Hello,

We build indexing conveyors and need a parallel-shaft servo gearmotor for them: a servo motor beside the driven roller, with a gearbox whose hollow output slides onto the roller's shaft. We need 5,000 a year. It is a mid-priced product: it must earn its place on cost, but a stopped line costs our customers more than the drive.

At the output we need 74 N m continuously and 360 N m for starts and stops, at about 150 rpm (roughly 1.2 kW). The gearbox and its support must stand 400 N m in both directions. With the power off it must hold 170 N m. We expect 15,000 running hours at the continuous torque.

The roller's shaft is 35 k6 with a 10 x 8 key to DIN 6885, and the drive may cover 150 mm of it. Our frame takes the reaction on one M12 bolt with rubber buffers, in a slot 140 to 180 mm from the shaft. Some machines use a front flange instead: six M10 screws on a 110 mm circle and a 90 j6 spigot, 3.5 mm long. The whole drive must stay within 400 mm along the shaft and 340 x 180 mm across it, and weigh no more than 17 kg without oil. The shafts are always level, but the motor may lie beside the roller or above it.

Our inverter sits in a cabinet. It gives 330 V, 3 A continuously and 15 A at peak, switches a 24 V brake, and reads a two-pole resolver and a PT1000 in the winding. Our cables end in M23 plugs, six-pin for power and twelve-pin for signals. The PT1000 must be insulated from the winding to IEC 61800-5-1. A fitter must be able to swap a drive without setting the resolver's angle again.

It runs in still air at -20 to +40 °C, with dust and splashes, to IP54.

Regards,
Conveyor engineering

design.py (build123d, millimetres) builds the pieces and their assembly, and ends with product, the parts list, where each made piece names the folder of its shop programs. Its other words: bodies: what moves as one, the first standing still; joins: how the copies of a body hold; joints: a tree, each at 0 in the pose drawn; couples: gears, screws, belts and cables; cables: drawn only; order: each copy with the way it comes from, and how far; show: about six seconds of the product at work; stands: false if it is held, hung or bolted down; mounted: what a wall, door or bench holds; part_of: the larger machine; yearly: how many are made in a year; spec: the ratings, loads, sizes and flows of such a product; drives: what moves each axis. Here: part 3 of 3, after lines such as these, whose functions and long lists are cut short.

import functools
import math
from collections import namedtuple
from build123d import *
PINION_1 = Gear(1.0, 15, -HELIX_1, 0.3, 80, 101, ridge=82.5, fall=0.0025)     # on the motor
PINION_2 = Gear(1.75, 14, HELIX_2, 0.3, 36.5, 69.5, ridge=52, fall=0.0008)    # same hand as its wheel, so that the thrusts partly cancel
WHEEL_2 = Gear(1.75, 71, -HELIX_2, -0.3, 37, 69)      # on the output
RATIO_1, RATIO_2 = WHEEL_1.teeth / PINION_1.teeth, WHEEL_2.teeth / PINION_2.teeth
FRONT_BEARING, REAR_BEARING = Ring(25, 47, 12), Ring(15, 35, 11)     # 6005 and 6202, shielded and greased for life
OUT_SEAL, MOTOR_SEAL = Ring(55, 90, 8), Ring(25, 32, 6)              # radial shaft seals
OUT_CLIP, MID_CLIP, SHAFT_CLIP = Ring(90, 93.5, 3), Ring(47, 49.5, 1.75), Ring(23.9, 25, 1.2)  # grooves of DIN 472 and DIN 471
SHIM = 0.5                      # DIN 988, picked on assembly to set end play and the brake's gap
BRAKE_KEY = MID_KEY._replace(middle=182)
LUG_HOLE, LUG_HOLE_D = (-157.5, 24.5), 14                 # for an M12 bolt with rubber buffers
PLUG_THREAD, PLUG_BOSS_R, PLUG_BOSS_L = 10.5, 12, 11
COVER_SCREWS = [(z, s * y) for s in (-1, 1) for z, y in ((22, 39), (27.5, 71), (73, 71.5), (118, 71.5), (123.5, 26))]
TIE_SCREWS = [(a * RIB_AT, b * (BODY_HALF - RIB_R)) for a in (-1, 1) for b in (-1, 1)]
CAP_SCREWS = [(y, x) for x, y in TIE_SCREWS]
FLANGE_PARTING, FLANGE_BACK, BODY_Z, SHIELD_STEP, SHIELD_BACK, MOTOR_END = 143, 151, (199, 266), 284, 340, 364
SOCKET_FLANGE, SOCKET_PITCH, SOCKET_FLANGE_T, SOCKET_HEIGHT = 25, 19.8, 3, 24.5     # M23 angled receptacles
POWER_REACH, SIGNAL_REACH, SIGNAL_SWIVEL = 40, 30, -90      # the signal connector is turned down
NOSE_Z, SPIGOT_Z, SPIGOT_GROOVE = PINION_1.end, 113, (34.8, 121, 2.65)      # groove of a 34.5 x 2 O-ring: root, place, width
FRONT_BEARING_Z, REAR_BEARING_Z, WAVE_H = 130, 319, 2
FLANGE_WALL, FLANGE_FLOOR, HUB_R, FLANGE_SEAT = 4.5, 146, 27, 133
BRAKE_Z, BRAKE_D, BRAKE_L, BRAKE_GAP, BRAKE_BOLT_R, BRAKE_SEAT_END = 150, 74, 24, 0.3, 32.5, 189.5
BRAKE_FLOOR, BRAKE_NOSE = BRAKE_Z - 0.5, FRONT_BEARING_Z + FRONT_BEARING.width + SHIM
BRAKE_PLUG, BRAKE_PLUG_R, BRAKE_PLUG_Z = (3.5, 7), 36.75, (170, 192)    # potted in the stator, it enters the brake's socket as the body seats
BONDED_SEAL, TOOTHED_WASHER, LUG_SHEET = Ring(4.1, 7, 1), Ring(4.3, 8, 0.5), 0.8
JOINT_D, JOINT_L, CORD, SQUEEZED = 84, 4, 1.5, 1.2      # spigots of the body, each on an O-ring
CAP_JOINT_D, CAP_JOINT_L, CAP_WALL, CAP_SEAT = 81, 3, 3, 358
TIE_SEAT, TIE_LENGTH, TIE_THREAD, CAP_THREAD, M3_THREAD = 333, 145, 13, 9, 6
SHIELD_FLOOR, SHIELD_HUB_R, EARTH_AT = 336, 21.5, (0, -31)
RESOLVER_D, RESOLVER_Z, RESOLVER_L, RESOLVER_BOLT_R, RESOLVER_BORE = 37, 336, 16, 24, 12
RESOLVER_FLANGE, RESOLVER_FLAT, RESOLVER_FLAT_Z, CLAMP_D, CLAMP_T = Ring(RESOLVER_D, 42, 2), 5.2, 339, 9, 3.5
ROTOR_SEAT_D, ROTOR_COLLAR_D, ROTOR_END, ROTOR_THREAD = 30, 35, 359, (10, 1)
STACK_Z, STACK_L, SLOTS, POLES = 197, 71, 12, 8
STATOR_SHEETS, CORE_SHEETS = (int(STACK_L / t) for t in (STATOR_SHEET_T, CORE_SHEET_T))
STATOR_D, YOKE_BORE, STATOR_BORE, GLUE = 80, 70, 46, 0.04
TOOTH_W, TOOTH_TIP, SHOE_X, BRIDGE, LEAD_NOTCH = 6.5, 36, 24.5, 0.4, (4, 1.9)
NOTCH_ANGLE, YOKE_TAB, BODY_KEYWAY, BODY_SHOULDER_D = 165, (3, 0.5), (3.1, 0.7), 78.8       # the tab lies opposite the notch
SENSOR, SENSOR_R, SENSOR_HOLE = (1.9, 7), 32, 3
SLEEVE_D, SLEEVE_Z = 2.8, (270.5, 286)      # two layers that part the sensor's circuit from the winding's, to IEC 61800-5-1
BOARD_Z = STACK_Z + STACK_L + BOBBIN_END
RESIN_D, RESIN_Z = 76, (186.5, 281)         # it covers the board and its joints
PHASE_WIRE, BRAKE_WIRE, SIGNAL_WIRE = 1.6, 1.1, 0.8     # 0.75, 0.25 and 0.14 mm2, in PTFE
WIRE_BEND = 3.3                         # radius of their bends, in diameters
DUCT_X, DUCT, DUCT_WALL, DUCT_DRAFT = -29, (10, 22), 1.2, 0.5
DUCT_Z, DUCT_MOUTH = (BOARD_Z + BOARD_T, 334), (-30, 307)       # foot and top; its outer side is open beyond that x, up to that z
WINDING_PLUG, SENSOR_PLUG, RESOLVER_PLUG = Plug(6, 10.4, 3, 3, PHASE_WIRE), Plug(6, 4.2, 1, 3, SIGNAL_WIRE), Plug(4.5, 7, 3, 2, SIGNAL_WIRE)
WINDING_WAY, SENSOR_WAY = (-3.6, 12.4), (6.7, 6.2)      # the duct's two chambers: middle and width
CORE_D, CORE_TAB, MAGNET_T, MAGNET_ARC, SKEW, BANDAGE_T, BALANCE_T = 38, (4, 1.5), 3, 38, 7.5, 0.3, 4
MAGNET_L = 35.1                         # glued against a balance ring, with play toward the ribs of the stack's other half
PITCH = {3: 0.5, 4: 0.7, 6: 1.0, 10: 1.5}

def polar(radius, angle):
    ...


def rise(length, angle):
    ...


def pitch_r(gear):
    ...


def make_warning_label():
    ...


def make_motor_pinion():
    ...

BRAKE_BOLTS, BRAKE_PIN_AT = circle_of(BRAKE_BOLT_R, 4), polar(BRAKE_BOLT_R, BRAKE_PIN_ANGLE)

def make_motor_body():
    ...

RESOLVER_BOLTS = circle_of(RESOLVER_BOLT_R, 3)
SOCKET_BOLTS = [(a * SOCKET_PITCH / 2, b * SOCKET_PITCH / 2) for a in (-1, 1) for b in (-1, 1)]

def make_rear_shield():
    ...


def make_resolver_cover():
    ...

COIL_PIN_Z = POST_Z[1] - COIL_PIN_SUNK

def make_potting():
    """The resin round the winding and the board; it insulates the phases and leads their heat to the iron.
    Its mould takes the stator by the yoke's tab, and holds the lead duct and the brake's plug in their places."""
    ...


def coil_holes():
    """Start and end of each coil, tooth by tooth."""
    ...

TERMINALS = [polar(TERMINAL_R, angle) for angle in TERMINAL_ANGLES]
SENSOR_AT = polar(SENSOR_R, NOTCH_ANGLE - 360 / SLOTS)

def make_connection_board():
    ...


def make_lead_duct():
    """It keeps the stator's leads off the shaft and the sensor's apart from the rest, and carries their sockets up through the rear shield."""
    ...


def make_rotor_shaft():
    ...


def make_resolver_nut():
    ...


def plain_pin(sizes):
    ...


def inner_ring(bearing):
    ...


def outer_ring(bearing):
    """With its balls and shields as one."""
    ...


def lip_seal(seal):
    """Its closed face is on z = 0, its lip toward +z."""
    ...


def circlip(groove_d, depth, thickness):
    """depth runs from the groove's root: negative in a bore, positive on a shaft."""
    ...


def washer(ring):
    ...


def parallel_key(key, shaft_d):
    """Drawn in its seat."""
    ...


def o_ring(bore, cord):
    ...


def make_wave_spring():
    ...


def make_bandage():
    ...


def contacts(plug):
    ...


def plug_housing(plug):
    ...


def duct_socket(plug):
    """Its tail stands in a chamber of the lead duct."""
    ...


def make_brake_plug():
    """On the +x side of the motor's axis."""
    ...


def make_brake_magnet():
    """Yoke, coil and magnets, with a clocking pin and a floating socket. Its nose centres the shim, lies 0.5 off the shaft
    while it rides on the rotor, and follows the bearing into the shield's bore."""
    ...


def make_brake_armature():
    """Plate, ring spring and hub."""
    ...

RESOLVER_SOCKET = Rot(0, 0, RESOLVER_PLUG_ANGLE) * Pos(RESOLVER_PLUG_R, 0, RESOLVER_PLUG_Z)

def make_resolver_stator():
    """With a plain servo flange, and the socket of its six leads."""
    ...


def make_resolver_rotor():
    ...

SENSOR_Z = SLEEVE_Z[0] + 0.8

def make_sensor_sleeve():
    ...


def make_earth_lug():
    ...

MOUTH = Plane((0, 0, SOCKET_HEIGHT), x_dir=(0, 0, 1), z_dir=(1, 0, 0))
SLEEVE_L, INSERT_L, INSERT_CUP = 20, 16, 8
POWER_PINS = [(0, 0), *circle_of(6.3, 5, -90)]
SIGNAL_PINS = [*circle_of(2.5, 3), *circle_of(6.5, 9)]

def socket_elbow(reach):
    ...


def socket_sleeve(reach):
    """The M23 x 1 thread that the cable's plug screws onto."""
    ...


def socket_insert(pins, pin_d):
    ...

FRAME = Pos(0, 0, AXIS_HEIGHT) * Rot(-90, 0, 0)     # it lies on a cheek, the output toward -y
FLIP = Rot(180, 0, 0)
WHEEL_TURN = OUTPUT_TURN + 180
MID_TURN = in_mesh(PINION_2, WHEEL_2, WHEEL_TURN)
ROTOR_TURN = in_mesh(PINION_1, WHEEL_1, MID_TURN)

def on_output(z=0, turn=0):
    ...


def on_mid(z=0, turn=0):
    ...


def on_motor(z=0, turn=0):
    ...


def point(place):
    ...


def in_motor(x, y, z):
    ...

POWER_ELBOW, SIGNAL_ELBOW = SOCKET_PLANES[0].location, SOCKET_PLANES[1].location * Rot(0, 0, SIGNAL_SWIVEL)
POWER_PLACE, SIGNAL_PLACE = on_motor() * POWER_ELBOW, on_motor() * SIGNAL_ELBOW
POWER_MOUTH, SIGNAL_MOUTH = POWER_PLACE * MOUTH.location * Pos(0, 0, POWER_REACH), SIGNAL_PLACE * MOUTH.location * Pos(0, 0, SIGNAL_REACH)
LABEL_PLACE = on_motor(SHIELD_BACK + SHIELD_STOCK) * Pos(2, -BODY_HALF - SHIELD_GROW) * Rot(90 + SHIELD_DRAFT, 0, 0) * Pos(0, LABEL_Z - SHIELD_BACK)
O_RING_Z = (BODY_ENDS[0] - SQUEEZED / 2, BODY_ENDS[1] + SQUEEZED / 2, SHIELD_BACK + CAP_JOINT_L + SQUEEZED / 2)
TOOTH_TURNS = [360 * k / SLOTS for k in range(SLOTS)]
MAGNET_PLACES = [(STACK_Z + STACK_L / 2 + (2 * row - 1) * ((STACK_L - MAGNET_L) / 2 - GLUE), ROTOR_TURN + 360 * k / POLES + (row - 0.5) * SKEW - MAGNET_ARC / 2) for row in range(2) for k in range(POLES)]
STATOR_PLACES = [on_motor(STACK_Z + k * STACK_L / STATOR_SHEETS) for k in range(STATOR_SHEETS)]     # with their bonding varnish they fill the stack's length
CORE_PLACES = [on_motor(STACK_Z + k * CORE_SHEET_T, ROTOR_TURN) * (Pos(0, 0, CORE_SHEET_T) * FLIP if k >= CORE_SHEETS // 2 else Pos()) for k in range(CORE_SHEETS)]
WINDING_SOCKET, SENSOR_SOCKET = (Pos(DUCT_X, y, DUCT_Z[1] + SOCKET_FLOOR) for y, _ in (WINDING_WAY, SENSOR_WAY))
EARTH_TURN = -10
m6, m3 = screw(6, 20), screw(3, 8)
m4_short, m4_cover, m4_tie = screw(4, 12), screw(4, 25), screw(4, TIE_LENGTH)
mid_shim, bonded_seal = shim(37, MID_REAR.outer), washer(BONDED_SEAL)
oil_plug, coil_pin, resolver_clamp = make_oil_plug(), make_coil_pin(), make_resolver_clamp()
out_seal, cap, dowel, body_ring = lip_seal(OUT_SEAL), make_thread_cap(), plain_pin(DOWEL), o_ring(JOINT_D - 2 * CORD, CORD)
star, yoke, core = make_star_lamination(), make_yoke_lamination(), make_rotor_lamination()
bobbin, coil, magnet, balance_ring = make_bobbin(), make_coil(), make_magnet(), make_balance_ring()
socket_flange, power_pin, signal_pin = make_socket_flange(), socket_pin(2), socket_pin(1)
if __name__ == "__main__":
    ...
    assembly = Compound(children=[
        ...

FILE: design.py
        on_motor(SPIGOT_GROOVE[1] + SPIGOT_GROOVE[2] / 2) * o_ring(34.5, 2),  # Spigot O-ring-1
        on_motor(SPIGOT_Z + MOTOR_SEAL.width) * FLIP * lip_seal(MOTOR_SEAL),  # Motor shaft seal-1
        on_motor(FRONT_BEARING_Z) * inner_ring(FRONT_BEARING),  # Front bearing inner ring-1
        on_motor(FRONT_BEARING_Z) * outer_ring(FRONT_BEARING),  # Front bearing outer ring-1
        on_motor(BRAKE_NOSE - SHIM) * mid_shim,  # Bore shim-2
        on_motor(FRONT_BEARING_Z - SHAFT_CLIP.width) * circlip(SHAFT_CLIP.bore, 3, SHAFT_CLIP.width),  # Shaft circlip-1
        on_motor(BRAKE_Z) * make_brake_magnet(),  # Brake magnet-1
        on_motor(BRAKE_Z + BRAKE_L + BRAKE_GAP, ROTOR_TURN) * make_brake_armature(),  # Brake armature-1
        on_motor(0, ROTOR_TURN) * parallel_key(BRAKE_KEY, ROTOR_SEAT_D),  # Brake key-1
        *[on_motor(FLANGE_FLOOR) * Pos(x, y) * FLIP * bonded_seal for x, y in BRAKE_BOLTS],  # Brake screw seal
        *[on_motor(FLANGE_FLOOR - BONDED_SEAL.width) * Pos(x, y) * FLIP * m4_short for x, y in BRAKE_BOLTS],  # Brake screw
        on_motor() * make_motor_body(),  # Motor body-1
        *[on_motor(z) * body_ring for z in O_RING_Z[:2]],  # Body O-ring
        *[place * star for place in STATOR_PLACES],  # Stator star lamination
        *[place * yoke for place in STATOR_PLACES],  # Stator yoke lamination
        *[on_motor(STACK_Z + STACK_L / 2, turn) * bobbin for turn in TOOTH_TURNS],  # Bobbin
        *[on_motor(STACK_Z + STACK_L / 2, turn) * coil for turn in TOOTH_TURNS],  # Stator coil
        *[on_motor(STACK_Z + STACK_L / 2 + COIL_PIN_Z) * Pos(at) * coil_pin for pair in coil_holes() for at in pair],  # Coil pin
        on_motor() * make_potting(),  # Stator potting-1
        on_motor(BOARD_Z) * make_connection_board(),  # Connection board-1
        on_motor(SENSOR_Z) * Pos(*SENSOR_AT) * plain_pin(SENSOR),  # Temperature sensor-1
        on_motor(SLEEVE_Z[0]) * Pos(*SENSOR_AT) * make_sensor_sleeve(),  # Sensor sleeve-1
        on_motor() * make_lead_duct(),  # Lead duct-1
        on_motor(0, NOTCH_ANGLE) * make_brake_plug(),  # Brake plug-1
        on_motor() * WINDING_SOCKET * duct_socket(WINDING_PLUG),  # Winding socket-1
        on_motor() * WINDING_SOCKET * plug_housing(WINDING_PLUG),  # Winding plug-1
        on_motor() * SENSOR_SOCKET * duct_socket(SENSOR_PLUG),  # Sensor socket-1
        on_motor() * SENSOR_SOCKET * plug_housing(SENSOR_PLUG),  # Sensor plug-1
        on_motor() * RESOLVER_SOCKET * plug_housing(RESOLVER_PLUG),  # Resolver plug-1
        on_motor(0, ROTOR_TURN) * make_rotor_shaft(),  # Rotor shaft-1
        on_motor(0, ROTOR_TURN) * make_motor_pinion(),  # Motor pinion-1
        *[place * core for place in CORE_PLACES],  # Rotor lamination
        *[on_motor(z) * balance_ring for z in (STACK_Z - BALANCE_T, STACK_Z + STACK_L)],  # Balance ring
        *[on_motor(z, turn) * magnet for z, turn in MAGNET_PLACES],  # Rotor magnet
        on_motor(STACK_Z) * make_bandage(),  # Rotor bandage-1
        on_motor(REAR_BEARING_Z) * inner_ring(REAR_BEARING),  # Rear bearing inner ring-1
        on_motor(REAR_BEARING_Z) * outer_ring(REAR_BEARING),  # Rear bearing outer ring-1
        on_motor(REAR_BEARING_Z + REAR_BEARING.width) * make_wave_spring(),  # Wave spring-1
        on_motor() * make_rear_shield(),  # Rear shield-1
        *[on_motor(TIE_SEAT) * Pos(x, y) * m4_tie for x, y in TIE_SCREWS],  # Tie screw
        on_motor(RESOLVER_Z) * make_resolver_stator(),  # Resolver stator-1
        on_motor(RESOLVER_Z, ROTOR_TURN) * make_resolver_rotor(),  # Resolver rotor-1
        on_motor(RESOLVER_Z + RESOLVER_L) * make_resolver_nut(),  # Resolver nut-1
        *[on_motor(SHIELD_BACK, turn) * Pos(RESOLVER_BOLT_R, 0) * resolver_clamp for turn in range(0, 360, 360 // len(RESOLVER_BOLTS))],  # Resolver clamp
        *[on_motor(SHIELD_BACK + CLAMP_T) * Pos(x, y) * m3 for x, y in RESOLVER_BOLTS],  # Resolver screw
        on_motor(SHIELD_BACK) * Pos(*EARTH_AT) * Rot(0, 0, EARTH_TURN) * make_earth_lug(),  # Earth lug-1
        on_motor(SHIELD_BACK + LUG_SHEET) * Pos(*EARTH_AT) * washer(TOOTHED_WASHER),  # Earth lock washer-1
        on_motor(SHIELD_BACK + LUG_SHEET + TOOTHED_WASHER.width) * Pos(*EARTH_AT) * m4_short,  # Earth screw-1
        on_motor(O_RING_Z[2]) * o_ring(CAP_JOINT_D - 2 * CORD, CORD),  # Cover O-ring-1
        on_motor() * make_resolver_cover(),  # Resolver cover-1
        *[on_motor(CAP_SEAT) * Pos(x, y) * m4_cover for x, y in CAP_SCREWS],  # Resolver cover screw
        LABEL_PLACE * make_warning_label(),  # Warning label-1
        *[place * socket_flange for place in (POWER_PLACE, SIGNAL_PLACE)],  # Connector flange
        *[place * Pos(x, y, SOCKET_FLANGE_T) * m3 for place in (POWER_PLACE, SIGNAL_PLACE) for x, y in SOCKET_BOLTS],  # Connector screw
        POWER_PLACE * socket_elbow(POWER_REACH),  # Power connector elbow-1
        POWER_PLACE * MOUTH.location * socket_sleeve(POWER_REACH),  # Power connector sleeve-1
        POWER_MOUTH * socket_insert(POWER_PINS, 2),  # Power connector insert-1
        *[POWER_MOUTH * Pos(x, y) * power_pin for x, y in POWER_PINS],  # Power connector pin
        SIGNAL_PLACE * socket_elbow(SIGNAL_REACH),  # Signal connector elbow-1
        SIGNAL_PLACE * MOUTH.location * socket_sleeve(SIGNAL_REACH),  # Signal connector sleeve-1
        SIGNAL_MOUTH * socket_insert(SIGNAL_PINS, 1),  # Signal connector insert-1
        *[SIGNAL_MOUTH * Pos(x, y) * signal_pin for x, y in SIGNAL_PINS],  # Signal connector pin
    ])


# ================================================================ product
def copies(name, count):
    return [f"{name}-{k}" for k in range(1, count + 1)]


def made(folder, material, finish):
    return {"folder": folder, "material": material, "finish": finish}


def bought(name, material, finish, **more):
    return {"bought": name, "material": material, "finish": finish, **more}


def bearing_pair(name, catalogue, grams):
    return {f"{name} {ring} ring": bought(catalogue, "steel", "steel", grams=round(grams * share)) for ring, share in (("inner", 0.33), ("outer", 0.67))}


def connector(name, catalogue, insert, pin_grams):
    return {f"{name} elbow": bought(catalogue, "zinc", BLACK, grams=55), f"{name} sleeve": bought(catalogue, "brass", "nickel", grams=20),
            f"{name} insert": bought(catalogue, "PBT-GF30", insert, grams=4), f"{name} pin": bought(catalogue, "brass", "silver", grams=pin_grams)}


def connector_parts(name, pins):
    return [f"{name} {part}-1" for part in ("elbow", "sleeve", "insert")] + copies(f"{name} pin", len(pins))


def rings(name, k=1):
    return [f"{name} inner ring-{k}", f"{name} outer ring-{k}"]


def coil_pins(tooth):
    return [f"Coil pin-{2 * tooth - 1}", f"Coil pin-{2 * tooth}"]


def put(names, way=None, travel=0, **more):
    names = [names] if isinstance(names, str) else names
    return {"put": names, **({"from": way, "travel": travel} if way else {}), **more}


def stack(group, name):
    return {"group": group, "steps": [put(f"{name}-1"), *[put(sheet, REAR, 5) for sheet in copies(name, SHEETS[name])[1:]]]}


def bonded(name):
    sheets = copies(name, SHEETS[name])
    return [[a, b, "glue"] for a, b in zip(sheets, sheets[1:])]


def outward(turn):
    x, y = polar(1, turn)
    return [round(x, 4), 0, round(-y, 4)]


def lead(d, colour, corners):
    """A wire that runs straight between corners in the motor, and bends round each."""
    route = [Vector(in_motor(*corner)) for corner in corners]
    ways = [(end - start).normalized() for start, end in zip(route, route[1:])]
    through = [(route[0], ways[0])]
    for corner, before, after in zip(route[1:], ways, ways[1:]):
        half = before.get_angle(after) / 2
        leg = rise(WIRE_BEND * d, half)
        middle = (corner + (after - before).normalized() * rise(leg, half / 2), (before + after).normalized())
        through += [(corner - before * leg, before), middle, (corner + after * leg, after)] if half > 5 else [middle]
    through.append((route[-1], ways[-1]))
    return {"d": d, "finish": colour + " plastic", "through": [["frame", *([round(v, 3) for v in vector] for vector in pair)] for pair in through]}


def to_pin(down, elbow, reach, pin):
    """Down through the rear shield's window at x, y, then through a connector's neck to the back of one of its pins."""
    out, side = pin[0] * 0.65, -pin[1] * 0.65
    way = [(-out, side, -7), (-out, side, SOCKET_HEIGHT + out), (reach - INSERT_L, -pin[1], SOCKET_HEIGHT + pin[0])]
    way = [tuple((elbow * Pos(*at)).position) for at in way]
    return [(*down, way[0][2]), *way]


def contact(socket, plug, k):
    """Where a lead ends, on the floor of a socket."""
    return tuple((socket * Pos(*contacts(plug)[k])).position)


def up_duct(socket, plug, k):
    x, y, z = contact(socket, plug, k)
    return [(x, y, DUCT_MOUTH[1] - 1), (x, y, z)]


def pigtail(d, colour, start, over, down, elbow, reach, pin):
    """A receptacle's lead: out of its plug, over at a height, and down to its pin."""
    return lead(d, colour, [start, (*start[:2], over), (*down, over), *to_pin(down, elbow, reach, pin)])


def phase_leads(k, colour):
    way, level = (2, 0, 1)[k], RESIN_Z[1] + (3, 8, 5.5)[k]
    round_to_duct = [(DUCT_X - 5.5, -DUCT[1] / 2 - 3, level + 4), (DUCT_X - 5, WINDING_WAY[0] - WINDING_PLUG.pitch, level + 10 - k)] if k else [(DUCT_X - 3, WINDING_WAY[0], level + 9)]
    inside = [(*TERMINALS[k], DUCT_Z[0]), (*TERMINALS[k], level), *round_to_duct]
    return [lead(PHASE_WIRE, colour, [*inside, *up_duct(WINDING_SOCKET, WINDING_PLUG, way)]),
            pigtail(PHASE_WIRE, colour, contact(WINDING_SOCKET, WINDING_PLUG, way), MOTOR_END - (7.5 if k == 0 else 9.5), POWER_DOWN[k], POWER_ELBOW, POWER_REACH, POWER_PINS[2 + k])]


def brake_leads(k, colour):
    """They are laid into the yoke's open notch before the body goes on."""
    at = lambda r, z: tuple((Rot(0, 0, NOTCH_ANGLE) * Pos(r, 1 - 2 * k, z)).position)
    notch = STATOR_D / 2 - LEAD_NOTCH[1] + BRAKE_WIRE / 2 + 0.05
    inside = [at(BRAKE_PLUG_R, BRAKE_PLUG_Z[0]), at(BRAKE_PLUG_R, BRAKE_PLUG_Z[1] + 1), at(notch, STACK_Z - 1), at(notch, RESIN_Z[1] + 2 + 2 * k), (DUCT_X - 7 + 3 * k, 0, RESIN_Z[1] + 13)]
    return [lead(BRAKE_WIRE, colour, [*inside, *up_duct(WINDING_SOCKET, WINDING_PLUG, 4 + k)]),
            pigtail(BRAKE_WIRE, colour, contact(WINDING_SOCKET, WINDING_PLUG, 4 + k), MOTOR_END - 5.5, POWER_DOWN[3 + k], POWER_ELBOW, POWER_REACH, POWER_PINS[1 + 4 * k])]

def sensor_leads(k):
    x, y, level = SENSOR_AT[0] + (k - 0.5) * (SIGNAL_WIRE + 0.05), SENSOR_AT[1], SLEEVE_Z[1] + 4.5 - 1.5 * k
    inside = [(x, y, SENSOR_Z + SENSOR[1]), (x, y, level), (DUCT_X - 4, DUCT[1] / 2 + 2, level + 5), (DUCT_X - 3.5, SENSOR_WAY[0], level + 10 - k)]
    return [lead(SIGNAL_WIRE, "white", [*inside, *up_duct(SENSOR_SOCKET, SENSOR_PLUG, k)]),
            pigtail(SIGNAL_WIRE, "white", contact(SENSOR_SOCKET, SENSOR_PLUG, k), MOTOR_END - 11, (DUCT_X + 3 * k, 13), SIGNAL_ELBOW, SIGNAL_REACH, SIGNAL_PINS[9 + k])]


def earth_lead():
    along = lambda length: tuple(Vector(*EARTH_AT, SHIELD_BACK + 1.5) + Vector(polar(-length, EARTH_TURN)))
    return lead(PHASE_WIRE, "green", [along(12), along(15), (*POWER_DOWN[-1], SHIELD_BACK + 3), *to_pin(POWER_DOWN[-1], POWER_ELBOW, POWER_REACH, POWER_PINS[0])])


def resolver_lead(k, colour):
    row, side = divmod(k, 2)
    return pigtail(SIGNAL_WIRE, colour, contact(RESOLVER_SOCKET, RESOLVER_PLUG, k), MOTOR_END - CAP_WALL - 1.5 - row, (-26 + 1.5 * row, 17 + 2 * side),
                   SIGNAL_ELBOW, SIGNAL_REACH, SIGNAL_PINS[k])


POWER_DOWN = [(-30.5, -17), (-28.5, -17.5), (-24.5, -17.5), (-26.5, -19), (-22.5, -16), (-22, -19.5)]      # where U, V, W, the brake's leads and the earth pass the window
BLACK, OILED = "#26262a paint", "steel"
FRONT_WAY, REAR, RIGHT, LEFT, ABOVE = [0, -1, 0], [0, 1, 0], [1, 0, 0], [-1, 0, 0], [0, 0, 1]
MOTOR_RATED, MOTOR_PEAK, MOTOR_RPM, EFFICIENCY = 3.1, 15, 3750, 0.96
RATIO = RATIO_1 * RATIO_2
BRAKE = "permanent-magnet holding brake 8 N m 24 V 16 W"
HOT_RUNNING = "2Z, C3, polyurea grease to 160 C"
RESOLVER = "two-pole frameless resolver size 15"
WINDING_PAIR = "keyed crimp connector, 6 ways at 3 mm, friction lock, 600 V, 13 A lasting and 20 A peak, 150 C"
SENSOR_PAIR = "keyed crimp connector, 2 ways at 3 mm, friction lock, 150 C"
STAR, YOKE, CORE = "Stator star lamination", "Stator yoke lamination", "Rotor lamination"
SHEETS = {STAR: STATOR_SHEETS, YOKE: STATOR_SHEETS, CORE: CORE_SHEETS}
MID_INNER_RINGS, MID_OUTER_RINGS = zip(rings("Intermediate front bearing"), rings("Intermediate rear bearing"))
PLUG_THREADS = [{"male": True, "d": 12, "pitch": 1.5, "from": [0, 0, 0], "to": [0, 0, -PLUG_THREAD]}]
PINION_LEAD = 2 * math.pi * pitch_r(PINION_1) / rise(1, PINION_1.helix)

product = {
    "name": "Parallel-shaft servo gearmotor",
    "yearly": 5000,
    "pieces": {
        "Gear housing": made("gear_housing", "aluminium A356", BLACK),
        "End cover": made("end_cover", "aluminium A380", BLACK),
        "Cover gasket": made("cover_gasket", "rubber NBR", "black rubber"),
        "Rating plate": made("rating_plate", "PET", "#141414 plastic"),
        "Warning label": made("warning_label", "PET", "#e8b90f plastic"),
        "Hollow shaft": made("hollow_shaft", "steel C45", OILED),
        "Output wheel": made("output_wheel", "case-hardening steel 16MnCr5", OILED),
        "First wheel": made("first_wheel", "case-hardening steel 16MnCr5", OILED),
        "Pinion shaft": made("pinion_shaft", "case-hardening steel 16MnCr5", OILED),
        "Motor pinion": made("motor_pinion", "case-hardening steel 16MnCr5", OILED),
        "Spacer": made("spacer", "steel C45", OILED),
        "Front shield": made("front_shield", "aluminium A380", BLACK),
        "Motor body": made("motor_body", "aluminium 6063-T6", BLACK),
        "Rear shield": made("rear_shield", "aluminium A356", BLACK),
        "Resolver cover": made("resolver_cover", "aluminium A380", BLACK),
        STAR: made("star_lamination", "electrical steel M270-35A", "steel"),
        YOKE: made("yoke_lamination", "electrical steel M270-35A", "steel"),
        CORE: made("rotor_lamination", "electrical steel M400-50A", "steel"),
        "Bobbin": made("bobbin", "PPS-GF40", "#b9a27c plastic"),
        "Lead duct": made("lead_duct", "PPS-GF40", "#b9a27c plastic"),
        # laminate of Tg 170, listed for 150 C, the temperature at which the winding's sensor stops the inverter
        "Connection board": made("connection_board", "FR4", "green"),
        "Rotor shaft": made("rotor_shaft", "alloy steel 42CrMo4", OILED),
        "Balance ring": made("balance_ring", "brass C360", "brass"),
        "Stator coil": bought("enamelled copper wire 0.53 class H, 66 turns", "copper", "copper", grams=23),
        "Stator potting": bought("filled epoxy potting resin, class H", "epoxy", "#5a3520 plastic", grams=100),
        "Coil pin": bought("tinned terminal pin 1 x 8.5 with a knurled foot", "phosphor bronze", "tin"),
        "Temperature sensor": bought("PT1000 winding temperature sensor", "ceramic", "white plastic"),
        "Sensor sleeve": bought("closed two-layer shrink sleeve 2.8 x 15.5, wall 0.45, reinforced insulation tested at 4 kV, 175 C", "PVDF", "white plastic"),
        "Winding socket": bought(f"socket of a {WINDING_PAIR}", "PPS-GF40", "black plastic", grams=2),
        "Winding plug": bought(f"plug of a {WINDING_PAIR}", "PPS-GF40", "black plastic", grams=2),
        "Sensor socket": bought(f"socket of a {SENSOR_PAIR}", "PPS-GF40", "white plastic", grams=1),
        "Sensor plug": bought(f"plug of a {SENSOR_PAIR}", "PPS-GF40", "white plastic", grams=1),
        "Resolver plug": bought("keyed crimp plug, 6 ways at 2 mm, friction lock, 150 C", "PPS-GF40", "white plastic", grams=1),
        "Brake plug": bought("keyed blind-mate plug, 2 ways at 2 mm, 3 A, 150 C", "PPS-GF40", "black plastic", grams=1),
        # the magnets are magnetised on the finished rotor, north and south by turns
        "Rotor magnet": bought(f"NdFeB N42SH arc magnet R22 x R19 x {MAGNET_L}", "neodymium", "nickel", grams=11),
        "Rotor bandage": bought("glass-fibre banding tape with epoxy", "glass fibre", "#4a4632 plastic", grams=5),
        "Brake magnet": bought(BRAKE, "steel", "zinc steel", grams=560,
                               threads=[{"male": False, "d": 4, "pitch": PITCH[4], "from": [x, y, 0], "to": [x, y, 9.5]} for x, y in BRAKE_BOLTS]),
        "Brake armature": bought(BRAKE, "steel", "blackened steel", grams=190),
        "Resolver stator": bought(RESOLVER, "steel", "steel", grams=70),
        "Resolver rotor": bought(RESOLVER, "steel", "copper", grams=22),
        "Resolver clamp": bought("synchro clamp 9 for an M3 screw and a 2 mm servo flange", "stainless steel", "steel"),
        **bearing_pair("Output bearing", "ball bearing 6011, 55 x 90 x 18", 385),
        **bearing_pair("Intermediate front bearing", "cylindrical roller bearing NJ 2203 E, 17 x 40 x 16", 95),
        **bearing_pair("Intermediate rear bearing", "cylindrical roller bearing NJ 204 E, 20 x 47 x 14", 112),
        **bearing_pair("Front bearing", f"BEARING 6005, {HOT_RUNNING}", 80),
        **bearing_pair("Rear bearing", f"BEARING 6202, {HOT_RUNNING}", 45),
        "Wave spring": bought("wave spring washer 28.5 x 34.5 for a 6202 bearing, 3.2 free, 90 N at 2", "spring steel", "blackened steel", grams=2),
        "Output seal": bought("radial shaft seal DIN 3760 AS 55 x 90 x 8 NBR", "rubber NBR", "black rubber", grams=45),
        "Motor shaft seal": bought("radial shaft seal 25 x 32 x 6 FKM", "rubber FKM", "brown rubber", grams=5),
        "Bore cap": bought("sealing cap 47 x 6.5 NBR on steel", "rubber NBR", "black rubber", grams=16),
        "Spigot O-ring": bought("ORING 34.5x2, FKM", "rubber FKM", "brown rubber"),
        "Body O-ring": bought("ORING 81x1.5, FKM", "rubber FKM", "brown rubber"),
        "Cover O-ring": bought("ORING 78x1.5, FKM", "rubber FKM", "brown rubber"),
        "Output circlip": bought("circlip DIN 472 90 x 3", "spring steel", "blackened steel", flexible=True),
        "Bore circlip": bought("circlip DIN 472 47 x 1.75", "spring steel", "blackened steel", flexible=True),
        "Shaft circlip": bought("circlip DIN 471 25 x 1.2", "spring steel", "blackened steel", flexible=True),
        "Output shim": bought("shim ring DIN 988 70 x 90 x 0.5", "steel", "steel"),
        "Bore shim": bought("shim ring DIN 988 37 x 47 x 0.5", "steel", "steel"),
        "Output key": bought("parallel key DIN 6885 A 16 x 10 x 28", "steel", "steel"),
        "First wheel key": bought("parallel key DIN 6885 A 8 x 7 x 14", "steel", "steel"),
        "Brake key": bought("parallel key DIN 6885 A 8 x 7 x 14", "steel", "steel"),
        "Dowel": {"bought": "ISO2338 6x12"},
        "Cover screw": {"bought": "ISO4762 M6x20, thread lock", "finish": BLACK},
        "Flange screw": {"bought": "ISO4762 M6x20, thread lock", "finish": BLACK},
        "Tie screw": bought(f"motor through-bolt M4 x {TIE_LENGTH} with socket head, class 8.8", "steel", "zinc steel",
                            threads=[{"male": True, "d": 4, "pitch": PITCH[4], "from": [0, 0, 20 - TIE_LENGTH], "to": [0, 0, -TIE_LENGTH]}]),
        "Resolver cover screw": {"bought": "ISO4762 M4x25", "finish": BLACK},
        "Brake screw": {"bought": "ISO4762 M4x12, thread lock"},
        "Brake screw seal": bought("bonded seal for M4, 4.1 x 7 x 1, steel and FKM", "steel", "zinc steel"),
        "Earth screw": {"bought": "ISO4762 M4x12"},
        "Earth lock washer": bought("serrated lock washer DIN 6798 A 4.3", "spring steel", "zinc steel"),
        "Resolver screw": {"bought": "ISO4762 M3x8, thread lock"},
        "Connector screw": {"bought": "ISO4762 M3x8, thread lock", "finish": BLACK},
        "Resolver nut": {"bought": "ISO4035 M10x1, thread lock"},
        "Earth lug": bought("ring terminal M4 for 1 mm2", "copper", "tin"),
        "Oil plug": bought("screw plug DIN 908 M12 x 1.5 with sealing ring", "steel", "zinc steel", threads=PLUG_THREADS),
        "Vent plug": bought("vent screw M12 x 1.5 with sealing ring and valve, opens at 0.1 bar", "steel", "zinc steel", threads=PLUG_THREADS),
        "Thread cap": bought("protective plug for an M10 thread", "LDPE", "#d9ae2a plastic"),
        "Connector flange": bought("swivel flange 25 x 25 for M23 angled receptacles, with seal", "zinc", BLACK, grams=16),
        **connector("Power connector", "M23 angled power receptacle, 6 pins, 630 V 28 A, IP67", "#8f2a1c plastic", 0.4),
        **connector("Signal connector", "M23 angled signal receptacle, 12 pins, IP67", "black plastic", 0.1),
    },
    "bodies": {
        "frame": ["Gear housing-1"],
        "output": ["Hollow shaft-1", "Output wheel-1", "Output key-1", "Spacer-1", *copies("Output bearing inner ring", 2)],
        "intermediate": ["Pinion shaft-1", "First wheel-1", "First wheel key-1", *MID_INNER_RINGS],
        "rotor": ["Rotor shaft-1", "Motor pinion-1", *copies(CORE, CORE_SHEETS), *copies("Balance ring", 2), *copies("Rotor magnet", 2 * POLES), "Rotor bandage-1",
                  "Brake armature-1", "Brake key-1", "Front bearing inner ring-1", "Rear bearing inner ring-1", "Shaft circlip-1", "Resolver rotor-1", "Resolver nut-1"],
    },
    "joins": [
        *[[part, "Hollow shaft-1", "press"] for part in ("Output wheel-1", *copies("Output bearing inner ring", 2))],
        *[[part, "Pinion shaft-1", "press"] for part in ("First wheel-1", *MID_INNER_RINGS)],
        *[[part, "Rotor shaft-1", "press"] for part in ("Motor pinion-1", "Brake armature-1", "Front bearing inner ring-1", "Rear bearing inner ring-1", *copies("Balance ring", 2))],
        *[[part, "Gear housing-1", "press"] for part in ("Bore cap-1", *copies("Output seal", 2), *copies("Dowel", 2), *copies("Thread cap", 6))],
        *[[ring, "Gear housing-1", "press"] for ring in (*copies("Output bearing outer ring", 2), *MID_OUTER_RINGS)],
        ["Motor shaft seal-1", "Front shield-1", "press"],
        ["Rating plate-1", "Gear housing-1", "glue"], ["Warning label-1", "Rear shield-1", "glue"],
        # the stacks are baked from backlack sheet
        *bonded(STAR), *bonded(YOKE), *bonded(CORE),
        *[[f"{a}-{k}", b.format(k), "glue"] for a, b in ((STAR, YOKE + "-{}"), (CORE, "Rotor shaft-1")) for k in (1, SHEETS[a] // 2, SHEETS[a])],
        # the body is warmed and shrunk onto the stator, with retaining compound in the seat
        *[[sheet, "Motor body-1", "press"] for sheet in copies(YOKE, STATOR_SHEETS)],
        *[join for k in range(1, SLOTS + 1) for join in ([f"Stator coil-{k}", f"Bobbin-{k}", "glue"], [f"Bobbin-{k}", "Stator potting-1", "glue"])],
        *[join for k in range(1, SLOTS + 1) for pin in coil_pins(k)
          for join in ([pin, f"Bobbin-{k}", "press"], [pin, f"Stator coil-{k}", "solder"], [pin, "Connection board-1", "solder"])],
        *[[part, "Stator potting-1", "glue"] for part in ("Connection board-1", "Sensor sleeve-1", "Lead duct-1", "Brake plug-1")],
        ["Sensor sleeve-1", "Temperature sensor-1", "press"], ["Resolver plug-1", "Resolver stator-1", "press"],
        *[join for name in ("Winding", "Sensor") for join in ([f"{name} socket-1", "Lead duct-1", "glue"], [f"{name} plug-1", f"{name} socket-1", "press"])],
        *[[name, "Rotor bandage-1", "glue"] for name in copies("Rotor magnet", 2 * POLES)],
        # the glue lies under the magnets too, but each sheet of the core meets them on a thin strip only
        *[[name, f"Balance ring-{1 + k // POLES}", "glue"] for k, name in enumerate(copies("Rotor magnet", 2 * POLES))],
        ["Power connector elbow-1", "Connector flange-1", "crimp"], ["Signal connector elbow-1", "Connector flange-2", "crimp"],
        *[[f"{name} connector sleeve-1", f"{name} connector {part}-1", "press"] for name in ("Power", "Signal") for part in ("elbow", "insert")],
        *[[pin, f"{name} connector insert-1", "press"] for name, pins in (("Power", POWER_PINS), ("Signal", SIGNAL_PINS)) for pin in copies(f"{name} connector pin", len(pins))],
    ],
    "joints": [
        {"name": "output", "type": "hinge", "on": "frame", "moves": "output", "at": point(on_output(WHEEL_2.end)), "axis": REAR},
        {"name": "intermediate", "type": "hinge", "on": "frame", "moves": "intermediate", "at": point(on_mid(PINION_2.end)), "axis": REAR},
        {"name": "rotor", "type": "hinge", "on": "frame", "moves": "rotor", "at": point(on_motor(STACK_Z)), "axis": REAR},
    ],
    "couples": [
        {"follows": "intermediate", "drive": "output", "ratio": -RATIO_2, "between": ["Pinion shaft-1", "Output wheel-1"]},
        {"follows": "rotor", "drive": "intermediate", "ratio": -RATIO_1, "between": ["Motor pinion-1", "First wheel-1"]},
    ],
    "drives": [{"joint": "output", "by": ["Motor body-1", "Rotor bandage-1"], "rated": round(MOTOR_RATED * RATIO * EFFICIENCY),
                "peak": round(MOTOR_PEAK * RATIO * EFFICIENCY), "speed": round(MOTOR_RPM * 6 / RATIO), "brake": True}],
    # Supply, all from the servo inverter in its cabinet, by the two M23 connectors:
    #   each receptacle comes with short leads and their plugs, which are pushed home from the rear before the resolver cover goes on
    #   motor 3 x 330 V, 250 Hz, 2.4 A rated and 15 A peak: power pins U, V, W by the winding plug to the connection board, twelve coils in star;
    #   the mains fuses and the current limit are the inverter's
    #   brake 24 V DC, 0.65 A, from the inverter's brake output: two power pins, by the winding plug, the yoke's notch and the brake plug; it holds when off
    #   protective earth: the middle power pin to the earth screw on the rear shield, with no plug between
    #   resolver, 7 V 4 kHz excitation with sine and cosine: six signal pins, three pairs of wires to the resolver plug
    #   PT1000 in the winding: two signal pins by the sensor plug, to the inverter's thermal cut-out
    #   the stop button acts on the inverter's safe-torque-off input, which also drops the brake
    "cables": [*phase_leads(0, "brown"), *phase_leads(1, "black"), *phase_leads(2, "grey"), earth_lead(), *brake_leads(0, "red"), *brake_leads(1, "blue"),
               *(resolver_lead(k, colour) for k, colour in enumerate(("white", "brown", "red", "black", "yellow", "blue"))), *sensor_leads(0), *sensor_leads(1)],
    "order": [
        stack("star", STAR), stack("yoke", YOKE), stack("core", CORE),
        *[{"group": f"tooth {k}", "steps": [put(f"Bobbin-{k}"), put(coil_pins(k), REAR, 8), put(f"Stator coil-{k}", in_place="wound")]} for k in range(1, SLOTS + 1)],
        {"group": "sensor", "steps": [put("Sensor sleeve-1"), put("Temperature sensor-1", REAR, 20)]},
        {"group": "duct", "steps": [put("Lead duct-1"), put(["Winding socket-1", "Sensor socket-1"], REAR, 10)]},
        {"group": "winding", "steps": [
            put("@star"), *[put(f"@tooth {k}", outward(turn), 15) for k, turn in enumerate(TOOTH_TURNS, 1)], put("@yoke", FRONT_WAY, 80),
            put("Connection board-1", REAR, 10), put("@sensor", REAR, 10), put("@duct", REAR, 10), put("Brake plug-1", FRONT_WAY, 10), put("Stator potting-1", in_place="poured")]},
        {"group": "stator", "steps": [put("Motor body-1"), put("@winding", FRONT_WAY, 155)]},
        # the pinion goes into the bare shaft, which stands on its collar in the press; the bearings pass over it later
        {"group": "rotor", "steps": [
            put("Rotor shaft-1"), put("Motor pinion-1", FRONT_WAY, 25), put("Balance ring-1", REAR, 170), put("@core", REAR, 165), put("Balance ring-2", REAR, 100),
            *[put(name, outward(turn + MAGNET_ARC / 2), 10) for name, (_, turn) in zip(copies("Rotor magnet", 2 * POLES), MAGNET_PLACES)],
            put("Rotor bandage-1", in_place="wound"), put("Brake key-1", outward(ROTOR_TURN), 10), put(["Brake magnet-1", "Brake armature-1"], FRONT_WAY, 115),
            put("Bore shim-2", FRONT_WAY, 70), put(rings("Front bearing"), FRONT_WAY, 70), put("Shaft circlip-1", FRONT_WAY, 55), put(rings("Rear bearing"), REAR, 45)]},
        # the receptacles' leads are drawn out through the window while the shield is open at both ends
        {"group": "rear shield", "steps": [
            put("Rear shield-1"), put(copies("Connector flange", 2), LEFT, 10), put(copies("Connector screw", 8), LEFT, 20),
            put(connector_parts("Power connector", POWER_PINS), LEFT, 15), put(connector_parts("Signal connector", SIGNAL_PINS), LEFT, 45),
            put("Earth lug-1", REAR, 10), put("Earth lock washer-1", REAR, 10), put("Earth screw-1", REAR, 15)]},
        {"group": "motor", "steps": [
            put("Front shield-1"), put("@rotor", REAR, 125), put(copies("Brake screw seal", 4), FRONT_WAY, 25), put(copies("Brake screw", 4), FRONT_WAY, 35),
            put("Body O-ring-1", REAR, 170), put("@stator", REAR, 195),
            put("Body O-ring-2", REAR, 95), put("Wave spring-1", REAR, 35), put("@rear shield", REAR, 100), put(copies("Tie screw", 4), REAR, 155),
            put(["Resolver stator-1", "Resolver rotor-1"], REAR, 30), put("Resolver nut-1", REAR, 10), put(copies("Resolver clamp", 3), REAR, 15),
            put(["Winding plug-1", "Sensor plug-1", "Resolver plug-1"], REAR, 12), put(copies("Resolver screw", 3), REAR, 15),
            put("Cover O-ring-1", REAR, 20), put("Resolver cover-1", REAR, 25), put(copies("Resolver cover screw", 4), REAR, 35), put("Warning label-1", ABOVE, 10),
            put("Motor shaft seal-1", FRONT_WAY, 45), put("Spigot O-ring-1", FRONT_WAY, 50)]},
        {"group": "pinion shaft", "steps": [
            put("Pinion shaft-1"), put("First wheel key-1", outward(MID_TURN), 10), put(MID_INNER_RINGS[0], FRONT_WAY, 20), put(MID_INNER_RINGS[1], REAR, 20)]},
        {"group": "hollow shaft", "steps": [put("Hollow shaft-1"), put("Output key-1", outward(WHEEL_TURN), 12)]},
        # the first wheel is held in warm, with its keyway in sight through the rear bore, and is lifted to the collar as the shaft drops through
        put("Gear housing-1"), put(MID_OUTER_RINGS[0], REAR, 120), put("First wheel-1", RIGHT, 190), put("@pinion shaft", REAR, 120),
        put(MID_OUTER_RINGS[1], REAR, 30), put("Bore shim-1", REAR, 15), put("Bore circlip-1", REAR, 15), put("Bore cap-1", REAR, 10),
        put("Output wheel-1", RIGHT, 135), put("@hollow shaft", REAR, 140), put("Spacer-1", FRONT_WAY, 40), put(rings("Output bearing", 1), FRONT_WAY, 40),
        put("Output circlip-1", FRONT_WAY, 20), put(rings("Output bearing", 2), REAR, 40), put("Output shim-1", REAR, 20), put("Output circlip-2", REAR, 20),
        put("Output seal-1", FRONT_WAY, 15), put("Output seal-2", REAR, 15),
        put(copies("Dowel", 2), RIGHT, 12), put("Cover gasket-1", RIGHT, 10), put("End cover-1", RIGHT, 10), put(copies("Cover screw", len(COVER_SCREWS)), RIGHT, 35),
        put("@motor", REAR, 50, lead=PINION_LEAD, at=point(on_motor())), put(copies("Flange screw", 4), REAR, 30),
        put([*copies("Oil plug", 2), "Vent plug-1"], REAR, 20), put("Oil plug-3", RIGHT, 20), put(copies("Thread cap", 6), FRONT_WAY, 12), put("Rating plate-1", ABOVE, 10),
    ],
    "show": [{"move": {"output": 180}, "seconds": 1.5}, {"move": {"output": 360}, "seconds": 1.5}, {"move": {"output": 0}, "seconds": 3, "steady": True}],
    # it hangs on the machine's shaft with its lug tied to the frame, or is screwed on at its bolt circle
    "stands": False, "mounted": ["Gear housing-1"], "part_of": "conveyor",
    "spec": {
        "grams": 15000,
        "volts": 330, "watts": 1200, "ip": 54, "celsius": [-20, 40], "rpm": MOTOR_RPM,
        "mates": [["Gear housing-1", "PCD 110"]],
        # the gearbox frame's rating, and its reaction at the lug
        "loads": [{"joint": "output", "newton_metres": 400},
                  {"on": "Gear housing-1", "newtons": round(400000 / -LUG_HOLE[0]), "way": [0, 0, -1], "at": point(FRAME * Pos(LUG_HOLE[0], 0, LUG_HOLE[1]))}],
    },
}
